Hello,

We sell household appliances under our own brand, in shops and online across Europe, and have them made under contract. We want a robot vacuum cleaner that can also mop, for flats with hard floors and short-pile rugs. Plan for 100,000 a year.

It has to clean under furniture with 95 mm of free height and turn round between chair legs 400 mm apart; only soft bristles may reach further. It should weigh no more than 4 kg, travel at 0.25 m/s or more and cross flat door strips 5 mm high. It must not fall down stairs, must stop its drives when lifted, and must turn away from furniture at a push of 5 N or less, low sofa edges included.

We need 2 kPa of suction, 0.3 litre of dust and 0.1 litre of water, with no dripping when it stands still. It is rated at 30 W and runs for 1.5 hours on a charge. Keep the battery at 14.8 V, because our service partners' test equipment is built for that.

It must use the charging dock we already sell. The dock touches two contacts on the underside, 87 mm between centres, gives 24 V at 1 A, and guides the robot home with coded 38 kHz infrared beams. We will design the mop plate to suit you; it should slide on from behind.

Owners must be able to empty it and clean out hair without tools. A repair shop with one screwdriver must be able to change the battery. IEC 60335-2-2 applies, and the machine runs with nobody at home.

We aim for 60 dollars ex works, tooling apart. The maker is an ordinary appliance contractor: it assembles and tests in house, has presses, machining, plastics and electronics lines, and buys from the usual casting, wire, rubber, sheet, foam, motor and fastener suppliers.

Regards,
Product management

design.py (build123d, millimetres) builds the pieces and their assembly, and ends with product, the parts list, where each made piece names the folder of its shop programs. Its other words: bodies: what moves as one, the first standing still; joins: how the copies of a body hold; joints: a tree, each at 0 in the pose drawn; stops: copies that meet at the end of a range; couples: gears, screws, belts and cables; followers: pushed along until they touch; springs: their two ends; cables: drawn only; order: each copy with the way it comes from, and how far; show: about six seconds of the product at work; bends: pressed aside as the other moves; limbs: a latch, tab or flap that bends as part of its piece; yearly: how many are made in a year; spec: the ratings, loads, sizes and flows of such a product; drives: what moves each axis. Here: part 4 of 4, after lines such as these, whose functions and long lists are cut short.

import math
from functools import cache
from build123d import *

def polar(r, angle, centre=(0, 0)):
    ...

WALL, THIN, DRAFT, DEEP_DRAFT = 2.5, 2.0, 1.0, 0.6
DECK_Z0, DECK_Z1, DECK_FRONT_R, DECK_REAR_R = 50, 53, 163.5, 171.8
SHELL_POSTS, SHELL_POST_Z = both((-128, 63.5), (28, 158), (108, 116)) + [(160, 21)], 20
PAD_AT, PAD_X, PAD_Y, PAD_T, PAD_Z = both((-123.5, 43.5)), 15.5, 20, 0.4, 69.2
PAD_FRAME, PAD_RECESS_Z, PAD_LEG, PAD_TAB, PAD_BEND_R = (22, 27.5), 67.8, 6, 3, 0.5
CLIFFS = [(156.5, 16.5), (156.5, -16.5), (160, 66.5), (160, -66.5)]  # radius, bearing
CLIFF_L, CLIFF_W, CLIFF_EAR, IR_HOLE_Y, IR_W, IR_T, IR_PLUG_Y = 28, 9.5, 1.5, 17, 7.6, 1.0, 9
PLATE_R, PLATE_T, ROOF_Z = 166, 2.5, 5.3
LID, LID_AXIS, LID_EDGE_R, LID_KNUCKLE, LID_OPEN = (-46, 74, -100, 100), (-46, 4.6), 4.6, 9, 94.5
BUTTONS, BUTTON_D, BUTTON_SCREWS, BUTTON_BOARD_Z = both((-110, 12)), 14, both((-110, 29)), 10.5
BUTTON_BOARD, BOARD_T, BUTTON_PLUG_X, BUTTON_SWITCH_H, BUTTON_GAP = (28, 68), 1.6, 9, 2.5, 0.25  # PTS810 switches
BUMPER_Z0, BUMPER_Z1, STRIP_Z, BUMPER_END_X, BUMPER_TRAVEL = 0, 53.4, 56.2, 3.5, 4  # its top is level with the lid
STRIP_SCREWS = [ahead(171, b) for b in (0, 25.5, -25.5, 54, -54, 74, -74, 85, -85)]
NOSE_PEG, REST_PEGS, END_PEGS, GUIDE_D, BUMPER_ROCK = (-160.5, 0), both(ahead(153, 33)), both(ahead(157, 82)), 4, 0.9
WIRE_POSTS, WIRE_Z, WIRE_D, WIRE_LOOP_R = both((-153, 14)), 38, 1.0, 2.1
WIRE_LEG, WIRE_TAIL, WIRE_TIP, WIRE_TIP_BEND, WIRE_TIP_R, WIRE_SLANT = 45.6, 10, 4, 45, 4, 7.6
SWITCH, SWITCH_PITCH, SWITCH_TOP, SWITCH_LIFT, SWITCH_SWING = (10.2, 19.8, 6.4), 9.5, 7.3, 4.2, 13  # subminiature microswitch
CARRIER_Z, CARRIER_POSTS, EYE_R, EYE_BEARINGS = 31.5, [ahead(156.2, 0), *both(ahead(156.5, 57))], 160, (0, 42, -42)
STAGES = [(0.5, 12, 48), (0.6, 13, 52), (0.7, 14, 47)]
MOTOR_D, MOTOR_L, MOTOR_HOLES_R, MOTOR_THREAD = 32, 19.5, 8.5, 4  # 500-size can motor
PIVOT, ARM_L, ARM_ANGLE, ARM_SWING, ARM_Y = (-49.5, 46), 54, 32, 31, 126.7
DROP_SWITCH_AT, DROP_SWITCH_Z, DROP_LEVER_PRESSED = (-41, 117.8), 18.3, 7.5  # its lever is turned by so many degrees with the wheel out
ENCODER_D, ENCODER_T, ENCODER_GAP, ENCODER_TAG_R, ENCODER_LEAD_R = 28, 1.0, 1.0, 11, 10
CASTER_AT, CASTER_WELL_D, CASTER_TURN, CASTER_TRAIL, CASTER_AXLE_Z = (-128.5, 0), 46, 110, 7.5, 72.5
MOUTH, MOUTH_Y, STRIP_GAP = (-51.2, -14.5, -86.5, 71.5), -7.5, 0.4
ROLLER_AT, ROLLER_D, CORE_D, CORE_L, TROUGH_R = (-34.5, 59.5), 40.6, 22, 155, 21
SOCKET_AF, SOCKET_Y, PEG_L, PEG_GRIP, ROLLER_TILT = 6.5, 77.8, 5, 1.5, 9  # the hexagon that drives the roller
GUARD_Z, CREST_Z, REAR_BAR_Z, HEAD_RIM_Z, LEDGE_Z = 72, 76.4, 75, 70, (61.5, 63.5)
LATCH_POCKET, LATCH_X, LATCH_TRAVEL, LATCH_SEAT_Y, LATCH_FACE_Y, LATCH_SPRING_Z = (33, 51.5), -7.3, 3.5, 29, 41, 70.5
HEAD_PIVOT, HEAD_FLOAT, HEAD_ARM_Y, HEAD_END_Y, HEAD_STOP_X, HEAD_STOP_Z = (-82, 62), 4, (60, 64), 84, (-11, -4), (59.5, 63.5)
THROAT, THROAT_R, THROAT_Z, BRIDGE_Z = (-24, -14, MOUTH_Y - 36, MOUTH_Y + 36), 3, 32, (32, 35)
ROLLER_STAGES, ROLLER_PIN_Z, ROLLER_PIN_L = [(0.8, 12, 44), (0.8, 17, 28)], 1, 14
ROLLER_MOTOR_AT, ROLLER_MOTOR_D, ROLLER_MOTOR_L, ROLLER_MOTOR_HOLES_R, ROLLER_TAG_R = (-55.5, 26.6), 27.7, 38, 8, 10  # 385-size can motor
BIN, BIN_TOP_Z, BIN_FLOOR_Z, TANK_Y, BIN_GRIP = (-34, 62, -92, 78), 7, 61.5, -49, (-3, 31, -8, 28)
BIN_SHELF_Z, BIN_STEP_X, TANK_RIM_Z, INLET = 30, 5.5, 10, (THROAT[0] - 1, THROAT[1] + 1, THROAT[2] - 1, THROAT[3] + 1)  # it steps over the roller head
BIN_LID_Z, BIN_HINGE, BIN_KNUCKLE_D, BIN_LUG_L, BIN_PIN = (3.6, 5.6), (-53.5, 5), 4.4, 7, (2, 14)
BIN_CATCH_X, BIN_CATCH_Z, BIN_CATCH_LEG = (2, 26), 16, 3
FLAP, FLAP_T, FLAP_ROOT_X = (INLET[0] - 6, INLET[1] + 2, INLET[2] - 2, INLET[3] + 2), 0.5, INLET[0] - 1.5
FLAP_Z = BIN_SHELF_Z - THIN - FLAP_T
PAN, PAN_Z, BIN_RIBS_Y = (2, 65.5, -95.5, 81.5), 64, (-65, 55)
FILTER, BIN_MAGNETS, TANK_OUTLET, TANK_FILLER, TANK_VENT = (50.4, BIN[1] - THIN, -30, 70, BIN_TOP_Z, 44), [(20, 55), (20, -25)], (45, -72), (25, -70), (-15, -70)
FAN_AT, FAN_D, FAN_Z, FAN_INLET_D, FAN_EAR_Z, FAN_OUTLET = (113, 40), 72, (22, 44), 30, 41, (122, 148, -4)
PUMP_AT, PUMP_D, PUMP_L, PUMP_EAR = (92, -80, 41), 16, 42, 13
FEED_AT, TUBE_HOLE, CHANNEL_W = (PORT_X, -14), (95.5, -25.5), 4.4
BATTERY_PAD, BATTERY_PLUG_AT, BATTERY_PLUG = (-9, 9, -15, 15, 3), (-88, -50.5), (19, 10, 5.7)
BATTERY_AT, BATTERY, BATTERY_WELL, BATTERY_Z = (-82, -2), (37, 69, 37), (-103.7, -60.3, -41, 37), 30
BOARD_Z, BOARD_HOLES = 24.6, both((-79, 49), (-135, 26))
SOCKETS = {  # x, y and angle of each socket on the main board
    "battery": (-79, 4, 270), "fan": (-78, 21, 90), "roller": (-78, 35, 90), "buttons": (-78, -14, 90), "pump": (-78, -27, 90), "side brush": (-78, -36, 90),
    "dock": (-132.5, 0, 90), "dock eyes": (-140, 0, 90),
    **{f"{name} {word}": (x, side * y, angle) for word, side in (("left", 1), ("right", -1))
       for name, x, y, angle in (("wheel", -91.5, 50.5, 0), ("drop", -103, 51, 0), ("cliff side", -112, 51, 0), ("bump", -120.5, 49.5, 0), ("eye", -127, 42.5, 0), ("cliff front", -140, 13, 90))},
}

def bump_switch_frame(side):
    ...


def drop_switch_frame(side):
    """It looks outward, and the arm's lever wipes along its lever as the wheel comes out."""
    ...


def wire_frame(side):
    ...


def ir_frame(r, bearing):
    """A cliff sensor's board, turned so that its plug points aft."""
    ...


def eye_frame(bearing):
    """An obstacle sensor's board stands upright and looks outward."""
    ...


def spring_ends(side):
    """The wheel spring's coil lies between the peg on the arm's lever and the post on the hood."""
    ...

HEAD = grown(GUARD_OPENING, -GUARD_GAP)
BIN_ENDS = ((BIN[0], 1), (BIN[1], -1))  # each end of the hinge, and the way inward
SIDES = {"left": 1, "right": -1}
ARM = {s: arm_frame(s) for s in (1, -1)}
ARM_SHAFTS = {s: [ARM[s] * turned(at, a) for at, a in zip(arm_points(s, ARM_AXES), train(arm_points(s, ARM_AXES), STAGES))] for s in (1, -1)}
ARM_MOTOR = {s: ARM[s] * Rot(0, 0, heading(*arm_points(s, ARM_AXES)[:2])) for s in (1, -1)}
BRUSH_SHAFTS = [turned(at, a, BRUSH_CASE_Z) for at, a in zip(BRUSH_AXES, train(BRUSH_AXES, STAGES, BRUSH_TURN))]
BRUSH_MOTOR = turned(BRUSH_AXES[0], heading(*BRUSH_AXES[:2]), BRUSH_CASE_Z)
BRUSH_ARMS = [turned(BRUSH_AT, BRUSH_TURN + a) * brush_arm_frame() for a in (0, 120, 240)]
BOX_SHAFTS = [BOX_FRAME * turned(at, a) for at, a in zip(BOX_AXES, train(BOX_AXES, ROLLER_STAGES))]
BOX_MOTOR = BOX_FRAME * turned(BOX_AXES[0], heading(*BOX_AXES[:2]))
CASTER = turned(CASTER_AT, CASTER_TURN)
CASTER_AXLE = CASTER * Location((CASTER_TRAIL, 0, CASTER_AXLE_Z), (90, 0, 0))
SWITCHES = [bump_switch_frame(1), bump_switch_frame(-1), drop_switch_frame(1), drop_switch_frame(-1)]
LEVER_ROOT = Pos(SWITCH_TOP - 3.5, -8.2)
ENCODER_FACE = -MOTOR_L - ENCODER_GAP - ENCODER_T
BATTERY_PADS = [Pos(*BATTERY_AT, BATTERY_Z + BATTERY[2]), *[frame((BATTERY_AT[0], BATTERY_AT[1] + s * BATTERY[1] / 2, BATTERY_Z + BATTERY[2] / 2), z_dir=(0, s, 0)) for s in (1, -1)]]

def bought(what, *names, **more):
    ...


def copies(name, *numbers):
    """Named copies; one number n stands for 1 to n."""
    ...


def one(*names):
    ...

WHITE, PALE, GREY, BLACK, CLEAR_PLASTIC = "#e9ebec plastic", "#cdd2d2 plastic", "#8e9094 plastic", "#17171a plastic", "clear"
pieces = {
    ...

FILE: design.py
    **bought("rubber grommet for a 5.6 mm hole", "Fan grommet", finish="black rubber", material="rubber", grams=0.3),
    **bought("nylon bristle tuft 58 mm", "Brush tuft", finish="#e4ddd2 plastic", material="nylon", grams=0.4, flexible=True),
    **bought("nylon strip brush 155 mm", "Roller bristles", finish=BLACK, material="nylon", grams=3, flexible=True),
}

bodies, joints, couples, joins, stops, springs, followers, drives = {"frame": ["Chassis-1"]}, [], [], [], [], [], [], []


def hinge(name, on, place, members, axis=None, **more):
    """A body that turns about the z axis of a place."""
    bodies[name] = members
    joints.append({"name": name, "type": "hinge", "on": on, "moves": name, "at": list(place.position), "axis": axis or list(place.z_axis.direction), **more})


def geared(names, on, shafts, gears, stages, members):
    """Shafts from motor to output; each follows the next one."""
    for name, place, gear, more in zip(names, shafts, gears, members):
        hinge(name, on, place, [gear, *more])
    for k in reversed(range(len(stages))):
        couples.append({"follows": names[k], "drive": names[k + 1], "ratio": -stages[k][2] / stages[k][1], "between": [gears[k], gears[k + 1]]})


def put(names, way, travel=60, **more):
    return {"put": [names] if isinstance(names, str) else names, "from": list(way), "travel": travel, **more}


def group(name, first, *steps):
    return {"group": name, "steps": [{"put": [first] if isinstance(first, str) else first}, *steps]}


BELLY_SIDE, TOP_SIDE, LEFT, RIGHT = (0, 0, 1), (0, 0, -1), (0, 1, 0), (0, -1, 0)
wheel_steps = []
for k, (word, s) in enumerate(SIDES.items(), 1):
    arm, out, back = f"{word} arm", (0, s, 0), (0, -s, 0)
    case, cover, hood = one(*[f"{word.capitalize()} {part}" for part in ("arm case", "arm cover", "wheel hood")])
    own = lambda name, each=1: [f"{name}-{(k - 1) * each + i + 1}" for i in range(each)]
    (motor_case,), (rotor,), (hub_copy,), (axle_copy,) = own("Wheel motor"), own("Wheel motor rotor"), own("Wheel hub"), own("Wheel axle")
    inner, outer = own("Wheel bearing inner ring", 2), own("Wheel bearing outer ring", 2)
    hinge(arm, "frame", ARM[s], [case, cover, motor_case, *outer, *own("Arm screw", 3), *own("Motor screw", 2), *own("Gear pin", 2), *own("Encoder board")], [0, 1, 0], range=[0, ARM_SWING])
    geared([f"{word} {n}" for n in ("rotor", "first gear", "second gear", "wheel")], arm, ARM_SHAFTS[s], [f"{n}-{k}" for n in ("Motor pinion", "First gear", "Second gear", "Wheel gear")], STAGES,
           [[rotor, *own("Encoder magnet")], [], [], [axle_copy, hub_copy, *inner, *own("Tyre"), *own("Hub washer"), *own("Hub screw")]])
    drives.append({"joint": f"{word} wheel", "by": [motor_case, rotor], "rated": 0.2, "peak": 0.7, "speed": 490})
    stops += [{"joint": arm, "at": 0, "between": [case, hood]}, {"joint": arm, "at": ARM_SWING, "between": [cover, hood]}]
    springs.append({"copy": f"Wheel spring-{k}", "from": [arm, list(spring_ends(s)[0])], "to": ["frame", list(spring_ends(s)[1])]})
    joins += [[a, b, "press"] for a, b in [(f"Motor pinion-{k}", rotor), (f"Wheel gear-{k}", axle_copy), (f"Tyre-{k}", hub_copy),
                                           *[(c, case) for c in outer + own("Gear pin", 2)], *[(c, axle_copy) for c in inner]]]
    joins += [[f"Encoder board-{k}", motor_case, "solder"], [f"Encoder magnet-{k}", rotor, "glue"]]
    wheel_steps += [
        # The gear-side bearing is pressed up to the axle's head by its inner ring, with the head on the anvil
        group(f"{word} axle", axle_copy, put([inner[1], outer[1]], back)),
        group(f"{word} wheel", hub_copy, put(own("Tyre"), back)),
        # A stepped ram takes the axle in by its head and that bearing's outer ring, against a hollow anvil under both rings of the wheel-side bearing; the gear follows, with the axle's end on the anvil
        group(arm, case, put(own("Gear pin", 2), out), put([inner[0], outer[0]], back), put([motor_case, rotor], back), put(own("Encoder board"), back), put(own("Encoder magnet"), back),
              put(own("Motor screw", 2), out), put(own("Motor pinion"), out), put(f"@{word} axle", out), put(own("Wheel gear"), out), put(own("First gear"), out), put(own("Second gear"), out), put(cover, out), put(own("Arm screw", 3), out),
              put(f"@{word} wheel", back), put(own("Hub washer"), back), put(own("Hub screw"), back)),
        put(f"@{arm}", TOP_SIDE, 130), put(hood, TOP_SIDE), put(own("Hood screw", 3), TOP_SIDE), put(own("Wheel spring"), TOP_SIDE, 30),
        put([f"Microswitch-{k + 2}", f"Microswitch lever-{k + 2}"], TOP_SIDE), put(copies("Switch screw", 2 * k + 3, 2 * k + 4), TOP_SIDE)]

hinge("caster", "frame", CASTER, one("Caster fork", "Caster stem", "Stem clip", "Caster axle"))
hinge("caster roller", "caster", CASTER_AXLE, one("Caster roller"))
geared(["brush rotor", "brush first gear", "brush second gear", "side brush"], "frame", BRUSH_SHAFTS, ["Motor pinion-3", "First gear-3", "Second gear-3", "Brush gear-1"], STAGES,
       [one("Brush motor rotor"), [], [], [*one("Brush hub"), *copies("Brush arm", 3), *copies("Brush tuft", 3)]])
hinge("roller head", "frame", Pos(HEAD_PIVOT[0], 0, HEAD_PIVOT[1]),
      [*one("Roller housing", "Roller gearbox", "Roller gearbox lid", "Roller motor", "Roller gear pin", "Roller bearing outer ring", "Roller cap", "Guard", "Guard bar", "Guard strip"),
       *copies("Gearbox screw", 3), *copies("Gearbox foot screw", 2), *copies("Motor screw", 7, 8), *copies("Guard screw", 4), *copies("Guard wire", 2), *copies("Latch spring", 2)],
      [0, -1, 0], range=[0, HEAD_FLOAT])
geared(["roller rotor", "roller middle gear", "roller"], "roller head", BOX_SHAFTS, one("Roller pinion", "Roller middle gear", "Roller gear"), ROLLER_STAGES,
       [one("Roller motor rotor"), [], [*one("Roller core", "Roller plug", "Roller stub", "Cap washer", "Cap screw", "Roller bearing inner ring"), *copies("Roller fin", 3), *copies("Roller bristles", 3)]])
hinge("fan", "frame", Pos(*FAN_AT, FAN_Z[1]), one("Fan impeller"))
hinge("lid", "frame", Pos(LID_AXIS[0], 0, LID_AXIS[1]), ["Lid-1", *copies("Lid pin", 2)], [0, 1, 0], range=[0, LID_OPEN], lifted=True, holds_by="hand")
bodies["bumper"] = [*one("Bumper", "Bumper window", "Bumper rubber", "Bumper strip"), *copies("Strip screw", len(STRIP_SCREWS))]
joints.append({"name": "bumper", "type": "turn-slide", "on": "frame", "moves": "bumper", "at": [*NOSE_PEG, (BUMPER_Z1 + STRIP_Z) / 2], "axis": [1, 0, 0], "about": [0, 0, 1],
               "range": {"slide": [0, BUMPER_TRAVEL], "turn": [-BUMPER_ROCK, BUMPER_ROCK]}, "after": {"bumper.slide": BUMPER_TRAVEL / 2}})
stops += [{"joint": "bumper.slide", "at": a, "between": one(name, "Chassis")} for a, name in ((0, "Bumper strip"), (BUMPER_TRAVEL, "Bumper"))]
BIN_OUT = {"lid": LID_OPEN, "bin": BIN_FLOOR_Z + 10}
bodies["bin"] = [*one("Bin", "Tank lid", "Inlet flap", "Filter", "Tank plug", "Tank vent", "Tank valve"), *copies("Bin pin", 2), *copies("Bin magnet", 2)]
joints.append({"name": "bin", "type": "slide", "on": "frame", "moves": "bin", "at": [BIN_MAGNETS[0][0], 0, BIN_SHELF_Z], "axis": [0, 0, -1], "range": [0, BIN_OUT["bin"]],
               "comes_out": True, "lifted": True, "after": {"lid": LID_OPEN}, "holds_by": copies("Bin magnet", 1, 3)})
hinge("bin lid", "bin", Pos(sum(BIN[:2]) / 2, *BIN_HINGE), one("Bin lid", "Bin gasket"), [-1, 0, 0], range=[0, 180], lifted=True, after={**BIN_OUT, "bin catch": 7}, holds_by=one("Bin lid", "Bin"))
stops += [{"joint": "bin", "at": 0, "between": one("Bin", "Chassis")}, {"joint": "bin lid", "at": 180, "between": one("Bin lid", "Tank lid")}]
stops += [{"joint": "lid", "at": LID_OPEN, "between": one("Lid", "Top plate")}]
stops += [{"joint": "roller head", "at": 0, "between": one("Roller housing", "Chassis")}, {"joint": "roller head", "at": HEAD_FLOAT, "between": one("Roller housing", "Bottom cover")}]
for k, (word, s) in enumerate(SIDES.items(), 1):
    name = f"{word} latch"
    seat, face = ([LATCH_X, MOUTH_Y + s * y, LATCH_SPRING_Z] for y in (LATCH_SEAT_Y, LATCH_FACE_Y))
    bodies[name] = [f"Latch-{k}"]
    joints.append({"name": name, "type": "slide", "on": "roller head", "moves": name, "at": face, "axis": [0, -s, 0], "range": [0, LATCH_TRAVEL]})
    stops += [{"joint": name, "at": 0, "between": [f"Latch-{k}", "Guard-1"]}, {"joint": name, "at": LATCH_TRAVEL, "between": [f"Latch-{k}", "Guard bar-1"]}]
    springs.append({"copy": f"Latch spring-{k}", "from": ["roller head", seat], "to": [name, face]})
    for what, n, pressed, presser in (("bump", k, 0, "Bumper-1"), ("drop", k + 2, DROP_LEVER_PRESSED, f"{word.capitalize()} arm case-1")):  # each switch's own spring lifts its lever
        hinge(f"{word} {what} lever", "frame", SWITCHES[n - 1] * LEVER_ROOT, [f"Microswitch lever-{n}"], range=[-pressed, SWITCH_SWING - pressed])
        followers.append({"joint": f"{word} {what} lever", "between": [f"Microswitch lever-{n}", presser], "toward": -1})
    tail, tip = ((wire_frame(s) * Pos(*p)).position for p in ((WIRE_LOOP_R, WIRE_TAIL), (-WIRE_LOOP_R, WIRE_LEG)))
    springs.append({"copy": f"Bumper spring-{k}", "from": ["frame", list(tail)], "to": ["bumper", list(tip)]})
drives += [{"joint": "roller", "by": one("Roller motor", "Roller motor rotor"), "rated": 0.05, "peak": 0.2, "speed": 7900},
           {"joint": "side brush", "by": one("Brush motor", "Brush motor rotor"), "rated": 0.04, "peak": 0.3, "speed": 890},
           {"joint": "fan", "by": one("Fan casing", "Fan impeller"), "rated": 0.008, "peak": 0.015, "speed": 90000}]

joins += [[a, b, "press"] for a, b in [
    ("Motor pinion-3", "Brush motor rotor-1"), one("Roller pinion", "Roller motor rotor"), one("Roller gear pin", "Roller gearbox"), one("Roller bearing outer ring", "Roller gearbox"),
    one("Roller bearing inner ring", "Roller gear"), one("Caster stem", "Caster fork"),
    one("Tank plug", "Tank lid"), one("Tank vent", "Tank lid"), one("Tank valve", "Bin"),
    *[(c, "Brush case-1") for c in copies("Gear pin", 5, 6)], *[(c, "Roller core-1") for c in one("Roller plug", "Roller stub") + copies("Roller fin", 3) + copies("Roller bristles", 3)],
    *[(c, "Brush hub-1") for c in copies("Brush arm", 3)], *[(c, "Sensor carrier-1") for c in copies("Infrared board", 5, 6) + one("Dock board")], *[(c, "Water manifold-1") for c in copies("Water outlet", 3)]]]
joins += [[c, seat, "glue"] for c, seat in zip(copies("Bin magnet", 4), one("Bin", "Bin", "Chassis", "Chassis"))]
joins += [[*one(a, b), "glue"] for a, b in [("Label", "Bottom cover"), ("Top plate", "Top shell"), ("Bumper window", "Bumper"), ("Bumper rubber", "Bumper"), ("Bin gasket", "Bin lid"), ("Inlet flap", "Bin"),
                                                  ("Fan gasket", "Fan casing"), ("Filter gasket", "Intake duct"), ("Hose elbow", "Chassis")]]
joins += [[a, b, "glue"] for a, b in [*[(c, "Lid-1") for c in copies("Lid pin", 2)], *[(c, "Tank lid-1") for c in copies("Bin pin", 2)], *[(c, "Battery-1") for c in copies("Battery pad", 3)], *zip(copies("Brush tuft", 3), copies("Brush arm", 3)),
                                      *[(c, seat) for c in copies("Guard wire", 2) for seat in one("Guard", "Guard bar")]]]
# Thread lock on every screw that goes into steel
joins += [[c, seat, "glue"] for c, seat in zip(copies("Hub screw", 2), copies("Wheel axle", 2))]
joins += [[c, (copies("Wheel motor", 2) + one("Brush motor", "Roller motor"))[k // 2], "glue"] for k, c in enumerate(copies("Motor screw", 8))]
joins += [[*one(a, b), "weld"] for a, b in [("Water manifold", "Chassis"), ("Tank lid", "Bin"), ("Intake lid", "Intake duct")]]
joins += [[*one("Caster axle", "Caster fork"), "snap"], [*one("Brush hub", "Brush gear"), "snap"], [*one("Throat seal", "Chassis"), "snap"], *[[c, "Chassis-1", "stake"] for c in copies("Charging pad", 2)]]

order = [
    {"put": ["Chassis-1"]},
    put(copies("Charging pad", 2), BELLY_SIDE, 30), put("Water manifold-1", BELLY_SIDE, 30), put(copies("Water outlet", 3), BELLY_SIDE, 30), put("Hose elbow-1", BELLY_SIDE, 30), put(copies("Bin magnet", 3, 4), TOP_SIDE),
    put("Pump-1", TOP_SIDE), put("Pump strap-1", TOP_SIDE), put(copies("Pump screw", 2), TOP_SIDE),
    group("fan", one("Fan casing", "Fan impeller"), put(copies("Fan grommet", 3), TOP_SIDE, 30), put(copies("Fan sleeve", 3), TOP_SIDE, 30), put("Fan gasket-1", TOP_SIDE, 30)),
    put("@fan", TOP_SIDE), put(copies("Fan washer", 3), TOP_SIDE), put(copies("Fan screw", 3), TOP_SIDE),
    group("intake", "Intake duct-1", put("Intake lid-1", TOP_SIDE, 30), put("Filter gasket-1", (-1, 0, 0), 30)),
    put("@intake", TOP_SIDE), put("Exhaust duct-1", TOP_SIDE), put(copies("Duct screw", 4), TOP_SIDE),
    put(copies("Infrared board", 4), BELLY_SIDE, 30), put(copies("Cliff holder", 4), BELLY_SIDE, 30), put(copies("Cliff window", 4), BELLY_SIDE, 30), put(copies("Cliff screw", 8), BELLY_SIDE, 30),
    group("caster roller", "Caster roller-1", put("Caster axle-1", CASTER_AXLE.z_axis.direction, 35)),
    group("caster", "Caster fork-1", put("Caster stem-1", BELLY_SIDE), put("@caster roller", BELLY_SIDE, 30)),
    put("@caster", BELLY_SIDE), put("Stem clip-1", (*polar(-1, CASTER_TURN), 0), 10),
    *wheel_steps,
    group("brush drive", "Brush case-1", put(copies("Gear pin", 5, 6), BELLY_SIDE), put(one("Brush motor", "Brush motor rotor"), TOP_SIDE), put(copies("Motor screw", 5, 6), BELLY_SIDE), put("Motor pinion-3", BELLY_SIDE),
          put("Brush gear-1", BELLY_SIDE), put("First gear-3", BELLY_SIDE), put("Second gear-3", BELLY_SIDE), put("Brush case lid-1", BELLY_SIDE)),
    put("@brush drive", TOP_SIDE, 80), put(copies("Brush case screw", 3), TOP_SIDE),
    group("roller drive", "Roller gearbox-1", put("Roller gear pin-1", LEFT), put(one("Roller bearing inner ring", "Roller bearing outer ring"), LEFT), put(one("Roller motor", "Roller motor rotor"), RIGHT),
          put(copies("Motor screw", 7, 8), LEFT), put("Roller pinion-1", LEFT), put("Roller gear-1", LEFT), put("Roller middle gear-1", LEFT), put("Roller gearbox lid-1", LEFT), put(copies("Gearbox screw", 3), LEFT)),
    group("roller head", "Roller housing-1", put("@roller drive", LEFT), put(copies("Gearbox foot screw", 2), LEFT)),
    put("@roller head", BELLY_SIDE, 80, turn={"at": [HEAD_PIVOT[0], 0, HEAD_PIVOT[1]], "axis": [0, -1, 0], "angle": 8}), put(copies("Pivot clamp", 3, 4), BELLY_SIDE, 30), put(copies("Clamp screw", 5, 6, 7, 8), BELLY_SIDE, 30),
    put("Throat seal-1", TOP_SIDE, 30),  # silicone adhesive holds its cuff on the throat's end face; its collar stays dry, and rolls off the throat
    group("bin lid", "Bin lid-1", put("Bin gasket-1", BELLY_SIDE, 30)),
    group("bin", "Bin-1", put(copies("Bin magnet", 2), BELLY_SIDE, 20), put("Tank valve-1", BELLY_SIDE, 20), put("Tank lid-1", TOP_SIDE, 20), put(one("Tank plug", "Tank vent"), TOP_SIDE, 20),
          put("Inlet flap-1", TOP_SIDE, 30), put("Filter-1", TOP_SIDE, 45), put("@bin lid", TOP_SIDE, 25), *[put(f"Bin pin-{k}", (-s, 0, 0), 20) for k, (_, s) in enumerate(BIN_ENDS, 1)]),
    put("@bin", TOP_SIDE, 80),
    put(copies("Bumper spring", 2), TOP_SIDE), put(copies("Spring screw", 2), TOP_SIDE),
    *[put([f"Microswitch-{k}", f"Microswitch lever-{k}"], TOP_SIDE) for k in (1, 2)], put(copies("Switch screw", 4), TOP_SIDE),
    put("Sensor carrier-1", TOP_SIDE), put(copies("Carrier screw", 3), TOP_SIDE), put(copies("Infrared board", 5, 6) + one("Dock board"), TOP_SIDE),
    put("Main board-1", TOP_SIDE), put(copies("Board screw", 4), TOP_SIDE),
    group("top", "Top shell-1", put("Button pad-1", BELLY_SIDE, 70), put("Button board-1", BELLY_SIDE, 70), put(copies("Button board screw", 2), BELLY_SIDE, 70), put("Lid-1", TOP_SIDE, 30),
          *[{"put": [f"Lid pin-{k}"], "path": [[0, s * 9.5, 0], [0, 0, 70]]} for k, s in enumerate((1, -1), 1)],
          put(copies("Pivot clamp", 2), BELLY_SIDE, 70), put(copies("Clamp screw", 4), BELLY_SIDE, 70), put("Top plate-1", TOP_SIDE, 20)),
    put("@top", TOP_SIDE, 80), put(copies("Shell screw", len(SHELL_POSTS)), BELLY_SIDE),
    group("bumper", "Bumper-1", put("Bumper window-1", (-1, 0, 0), 140), put("Bumper rubber-1", (-1, 0, 0), 190)),
    put("@bumper", (-1, 0, 0), 190), put("Bumper strip-1", BELLY_SIDE), put(copies("Strip screw", len(STRIP_SCREWS)), BELLY_SIDE, 30),
    group("battery", "Battery-1", *[put(f"Battery pad-{k}", place.z_axis.direction, 20) for k, place in enumerate(BATTERY_PADS, 1)]),
    put("@battery", BELLY_SIDE), put("Battery plug-1", BELLY_SIDE), put("Bottom cover-1", BELLY_SIDE), put(copies("Cover screw", 5), BELLY_SIDE, 30), put("Label-1", BELLY_SIDE, 20),
    group("roller", "Roller core-1", put(copies("Roller fin", 3), LEFT, 165), put(copies("Roller bristles", 3), LEFT, 165), put("Roller plug-1", LEFT, 20), *[put(c, RIGHT, 20) for c in one("Roller stub", "Roller cap", "Cap washer", "Cap screw")]),

    # The roller is pushed endwise into its socket at a slant, and its cap is then laid into the seat
    {"put": ["@roller"], "turn": {"at": [ROLLER_AT[0], SOCKET_Y + PEG_GRIP / 2, ROLLER_AT[1]], "axis": [-1, 0, 0], "angle": ROLLER_TILT}, "path": [[0, *polar(PEG_L + 1, 180 - ROLLER_TILT)], [0, 0, 50]]},
    *[group(f"{word} latch", f"Latch-{k}", put(f"Latch spring-{k}", (0, -s, 0), 10)) for k, (word, s) in enumerate(SIDES.items(), 1)],
    group("guard", "Guard-1", put("Guard strip-1", TOP_SIDE, 20), *[put(f"@{word} latch", TOP_SIDE, 20) for word in SIDES], put("Guard bar-1", TOP_SIDE, 20),
          put(copies("Guard screw", 4), TOP_SIDE, 20), put(copies("Guard wire", 2), BELLY_SIDE, 20)),
    # The latches slide back on their ramps as the guard swings shut; here they are held back all the way
    {"put": ["@guard"], "turn": {"at": [HEAD[0], 0, HEAD_RIM_Z - 2], "axis": [0, -1, 0], "angle": 15}, "path": [[2.6, 0, 1.5], [0, 0, 40]],
     "aside": {f"Latch-{k}": [0, -s * (LATCH_TRAVEL - 0.2), 0] for k, s in enumerate((1, -1), 1)}},
    group("side brush", "Brush hub-1", put(copies("Brush arm", 3), BELLY_SIDE, 20), *[put(f"Brush tuft-{k}", place.x_axis.direction, 15) for k, place in enumerate(BRUSH_ARMS, 1)]),
    put("@side brush", BELLY_SIDE, 50),
]


def lead(d, finish, start, way, *points, body="frame", last=BELLY_SIDE):
    """A cable that leaves its start that way; it runs through each further point midway between the directions of the stretches before and after it, and ends the last way."""
    spots_on = [Vector(p) for p in (start, *points)]
    ways = [Vector(way), *[(b - a).normalized() + (c - b).normalized() for a, b, c in zip(spots_on, spots_on[1:], spots_on[2:])], Vector(last)]
    return {"d": d, "finish": finish, "through": [["frame" if k else body, list(p), list(w.normalized())] for k, (p, w) in enumerate(zip(spots_on, ways))]}


def twin(cable):
    shift = 0.35 * cable["d"]
    return [{**cable, "through": [[body, [x + s * shift, y + s * shift, z], way] for body, (x, y, z), way in cable["through"]]} for s in (1, -1)]


def socket(name, pin=0):
    """The way into a socket of the main board; pin: how far along its row."""
    x, y = polar(pin, SOCKETS[name][2], SOCKETS[name][:2])
    return x, y, BOARD_Z - BOARD_T - 4


def on_side(side, *points):
    return [(x, side * y, z) for x, y, z in points]


def plug_of(board):
    return (board * Pos(0, IR_PLUG_Y, -0.5)).position, -board.z_axis.direction


# Rails
#   24 V 1 A: from the dock through the two charging pads and their leads to the charger chip (16.8 V, 1 A, the pack's thermistor), and through a diode to the 5 V converter
#   VBAT 14.8 V, 2 A in use, 5.7 A with all drives at their peak: from the battery (plus, thermistor, minus) by 0.75 mm2 leads and 8 A plugs through a 6.3 A fuse
#   VM 14.8 V 5.6 A: VBAT behind the switch that cuts all drives; the start/stop key and the drop switches open it through the controller
#   5 V 0.5 A: step-down converter, from the dock or from VBAT behind the main switch, which the start/stop key closes and the controller holds; held for 3 s, the key turns the robot off
#   3.3 V 0.3 A: regulator on 5 V, for controller, gyroscope, sensors and keys
# Loads and inputs, each on the socket of its name
#   wheel motors and their encoders: two H bridges, limited to 0.85 A, and two counter inputs, by five-core flat cables that are soldered to the encoder boards and end in 2 A plugs
#   roller (2.3 A, 3 A plug), side brush (0.6 A) and pump motors: three low-side switches, by a red and a black lead; shunts report a jam of roller or side brush, and the brush has a resettable fuse; the pump's plug has three ways, one empty, so it doesn't fit the brush's socket
#   fan: its own driver on VM, 1.1 A, with speed command and pulse, by a four-core cable
#   four cliff and three obstacle sensors: one pulsed emitter line and seven analogue inputs, by four-core flat cables; the middle one has six cores, for the two 38 kHz dock receivers
#   two bumper switches, two drop switches and two keys: six inputs, by flat cables; that of the keys has a loop, so that the top shell can stand beside the robot
RED, DARK, RIBBON, HOSE = "red rubber", "black rubber", "#b8bcc2 rubber", "#dfe6e8 rubber"
cables = [
    *twin(lead(1.5, DARK, (FAN_AT[0], FAN_AT[1] + 17, FAN_Z[1] + 2.8), LEFT, (114, 78, 46.5), (110, 93, 39), (90, 96, 27), (50, 95, 18), (-15, 95, 13.5), (-46, 95, 11.7), (-66, 91, 10.5), (-72.5, 70, 9), (-73, 42, 8), (-76.5, 30, 9), socket("fan"))),
    *twin(lead(1, RIBBON, (BUTTONS[0][0] + BUTTON_PLUG_X, 0, BUTTON_BOARD_Z + BOARD_T + 0.5), BELLY_SIDE, (-97, 3, 17.5), (-92, 14, 13), (-92, 50, 13), (-92, 88, 16), (-85, 97, 20), (-78, 88, 16),
               (-83, 50, 13), (-85, 10, 11), (-81, -8, 10), socket("buttons"))),
    *twin(lead(1, RIBBON, *plug_of(eye_frame(0)), (-152.5, -7.5, 22), (-150, -5, 14), (-144.7, -2, 10), socket("dock eyes"))),
    lead(4, HOSE, (TANK_OUTLET[0] + 4, TANK_OUTLET[1], PAN_Z + 2.4), (1, 0, 0), (68, -71.5, 66.5), (86, -63, 66.5), (94.5, -49, 66.5), (96, -39, 66), (96, -29, 62),
         (*TUBE_HOLE, 53.5), (95, -29, 45), (95, -37.5, 41), (95, -48, 41), (PUMP_AT[0] + 3.5, -57, PUMP_AT[2]), last=RIGHT),
    lead(4, HOSE, (PUMP_AT[0] - 3.5, -57, PUMP_AT[2]), LEFT, (88.5, -48, 39.5), (87, -38.5, 34), (84.5, -27.5, 30.5), (83, -18, 34.5), (*FEED_AT, 44)),
]
for k, colour in ((1, RED), (0, "white rubber"), (-1, DARK)):  # plus, thermistor and minus, from the pack to its plug and on to the board
    x, y, z = BATTERY_PLUG_AT[0], BATTERY_PLUG_AT[1] + 3 * k, DECK_Z1 + BATTERY_PLUG[2] / 2
    end, (board_x, board_y, _) = x + BATTERY_PLUG[0], socket("battery", -3 * k)
    cables += [lead(1.8, colour, (x - 7.5 + 2.5 * k, BATTERY_AT[1] - BATTERY[1] / 2, z), RIGHT, (x - 7 + 2.5 * k, -43 + k, z), (x + 0.5, y, z), last=(1, 0, 0)),
               lead(1.8, colour, (end - 0.5, y, z), (1, 0, 0), (end + 4, y, 53), (end + 5, y, 47), (end + 5, y, 38), (-63 - 2 * k, -48 + 2 * k, 26), (-59 + 2 * k, -34, 20), (-58 + 2 * k, -8, 20),
                    (board_x + 16, board_y - 1, 20.5), (board_x + 3, board_y, 20.5), last=(-1, 0, 0))]
for (word, s), colour, k in zip(SIDES.items(), (RED, DARK), (0, 1)):
    wheel_pads = (ARM_MOTOR[s] * Pos(-ENCODER_LEAD_R, 0, ENCODER_FACE)).position
    backs = [((place * Pos(SWITCH_TOP - SWITCH[0], 0)).position, -place.x_axis.direction) for place in (bump_switch_frame(s), drop_switch_frame(s))]
    roller_tag, brush_tag = (BOX_MOTOR * Pos(0, s * ROLLER_TAG_R, -ROLLER_MOTOR_L - 2)).position, (BRUSH_MOTOR * Pos(0, s * ENCODER_TAG_R, -MOTOR_L - 2)).position
    cables += [
        *twin(lead(1, RIBBON, wheel_pads, (0, -s, -0.6), *on_side(s, (-60, 101.6, 38), (-62, 101.4, 28), (-68, 100.5, 17), (-79, 88, 8.5), (-89, 59, 8.5)), socket(f"wheel {word}"), body=f"{word} arm")),
        *twin(lead(1, RIBBON, *backs[1], *on_side(s, (-47, 107.5, 16.5), (-66, 104.5, 15), (-84, 103, 12), (-96, 90, 10), (-101.5, 58, 9.5)), socket(f"drop {word}"))),
        *twin(lead(1, RIBBON, *backs[0], *on_side(s, (-128, 73, 36), (-120, 69.5, 28), (-118, 64, 15), (-119.5, 55, 10.5)), socket(f"bump {word}"))),
        *twin(lead(1, RIBBON, *plug_of(ir_frame(*CLIFFS[k])), *on_side(s, (-144, 52, 40), (-137.5, 49, 31), (-137, 46, 19), (-140, 34, 11), (-140, 19, 10.5)), socket(f"cliff front {word}"))),
        *twin(lead(1, RIBBON, *plug_of(ir_frame(*CLIFFS[k + 2])), *on_side(s, (-58, 150, 37), (-65, 148.5, 24), (-76, 140, 14), (-90, 118, 11), (-104, 80, 8.5), (-110.5, 58, 9.5)), socket(f"cliff side {word}"))),
        *twin(lead(1, RIBBON, *plug_of(eye_frame(s * EYE_BEARINGS[1])), *on_side(s, (-113, 96, 21), (-114, 80, 12), (-120, 60, 8), (-125, 48.5, 9.5)), socket(f"eye {word}"))),
        lead(1.4, colour, (PAD_AT[0][0], s * (PAD_AT[0][1] - PAD_Y / 2 + PAD_TAB / 2), PAD_Z - THIN - PAD_T / 2), TOP_SIDE, *on_side(s, (-123.5, 36.5, 54), (-127, 40, 42), (-137, 43, 34), (-140, 43, 24), (-136, 36, 12), (-133, 24, 9), (-132.5, 8, 9)), socket("dock", s)),
        lead(1.4, colour, roller_tag, RIGHT, (roller_tag.X - 2, 38.5, roller_tag.Z - 4), (-64.5, 36.5 + s, 13), (-72, 35 + s, 10.5), socket("roller", s), body="roller head"),
        lead(1.2, colour, brush_tag, TOP_SIDE, (brush_tag.X, brush_tag.Y + 5.5, 7.7), (-77 + s, -55, 8), (-78, -42 + s, 9.5), socket("side brush", s)),
        lead(1.2, colour, (PUMP_AT[0] + 3 * s, PUMP_AT[1] - PUMP_L / 2, PUMP_AT[2] - 3), RIGHT, (89 + s, -108, 34), (78, -107, 24 + s), (58, -99 + s, 18), (-10, -99 + s, 15), (-46, -98 + s, 13), (-58 + s, -88, 13.5),
             (-60 + s, -65, 12), (-69 + s, -40, 8.5), (-75, -31 + s, 9.5), socket("pump", 1 + s)),
    ]

product = {
    "name": "Robot vacuum cleaner and mop, 350 mm",
    "yearly": 100000,
    "pieces": pieces, "bodies": bodies, "joins": joins, "joints": joints, "couples": couples, "stops": stops, "springs": springs, "followers": followers, "drives": drives, "cables": cables, "order": order,
    "limbs": [{"name": name, "of": "Button pad-1", "box": [[x - 9, y - 9, 0], [x + 9, y + 9, BUTTON_BOARD_Z - 1]], "at": [x - 9, y, ROOF_Z + 0.5], "axis": [0, -1, 0], "range": [0, 3]}
              for name, (x, y) in zip(("start key", "home key"), BUTTONS)] + [
        {"name": "bin catch", "of": "Bin lid-1", "box": [[BIN_CATCH_X[0] - 1, BIN[3], BIN_LID_Z[1] + 0.2], [BIN_CATCH_X[1] + 1, BIN[3] + 5, BIN_CATCH_Z + 6]],
         "at": [sum(BIN_CATCH_X) / 2, BIN[3] + 1, BIN_LID_Z[1] + 0.2], "axis": [-1, 0, 0], "range": [0, 7]},
        {"name": "inlet flap", "of": "Inlet flap-1", "box": [[FLAP_ROOT_X, FLAP[2] - 1, -1], [FLAP[1] + 1, FLAP[3] + 1, FLAP_T + 1]], "at": [FLAP_ROOT_X, MOUTH_Y, FLAP_Z + FLAP_T / 2], "axis": [0, 1, 0], "range": [0, 70]}],
    # The side brush's bristles also bend, on the floor and where they sweep past the right tyre; they are drawn straight
    "bends": [one("Throat seal", "Roller housing"), one("Throat seal", "Bin"), one("Filter gasket", "Bin")],
    "show": [{"move": {"left arm": ARM_SWING, "right arm": ARM_SWING, "roller head": HEAD_FLOAT}, "seconds": 1},
             {"move": {"left wheel": 720, "right wheel": -720, "roller": 2160, "side brush": -720, "fan": -3600, "caster": -CASTER_TURN, "caster roller": -2650}, "seconds": 2.5, "steady": True},
             {"move": {"bumper.slide": BUMPER_TRAVEL / 2, "bumper.turn": BUMPER_ROCK}, "seconds": 0.3},
             {"move": {"bumper.slide": BUMPER_TRAVEL, "bumper.turn": 0}, "seconds": 0.3},
             {"move": {"bumper.slide": 0, "left wheel": 360, "right wheel": -1080, "roller": 3600, "side brush": -1080, "fan": -6000, "caster": -CASTER_TURN - 90, "caster roller": -4100}, "seconds": 1.5, "steady": True},
             {"move": {"left arm": 0, "right arm": 0, "roller head": 0}, "seconds": 0.8}],
    "spec": {"grams": 3200, "volts": 14.8, "watts": 30, "run_hours": 1.5,
             "flows": [{"of": "air", "bar": 0.02, "in": [sum(THROAT[:2]) / 2, MOUTH_Y, THROAT_Z + 2], "out": [160, -40, 30], "open": {"inlet flap": 70}, "bore": 5}]},
}
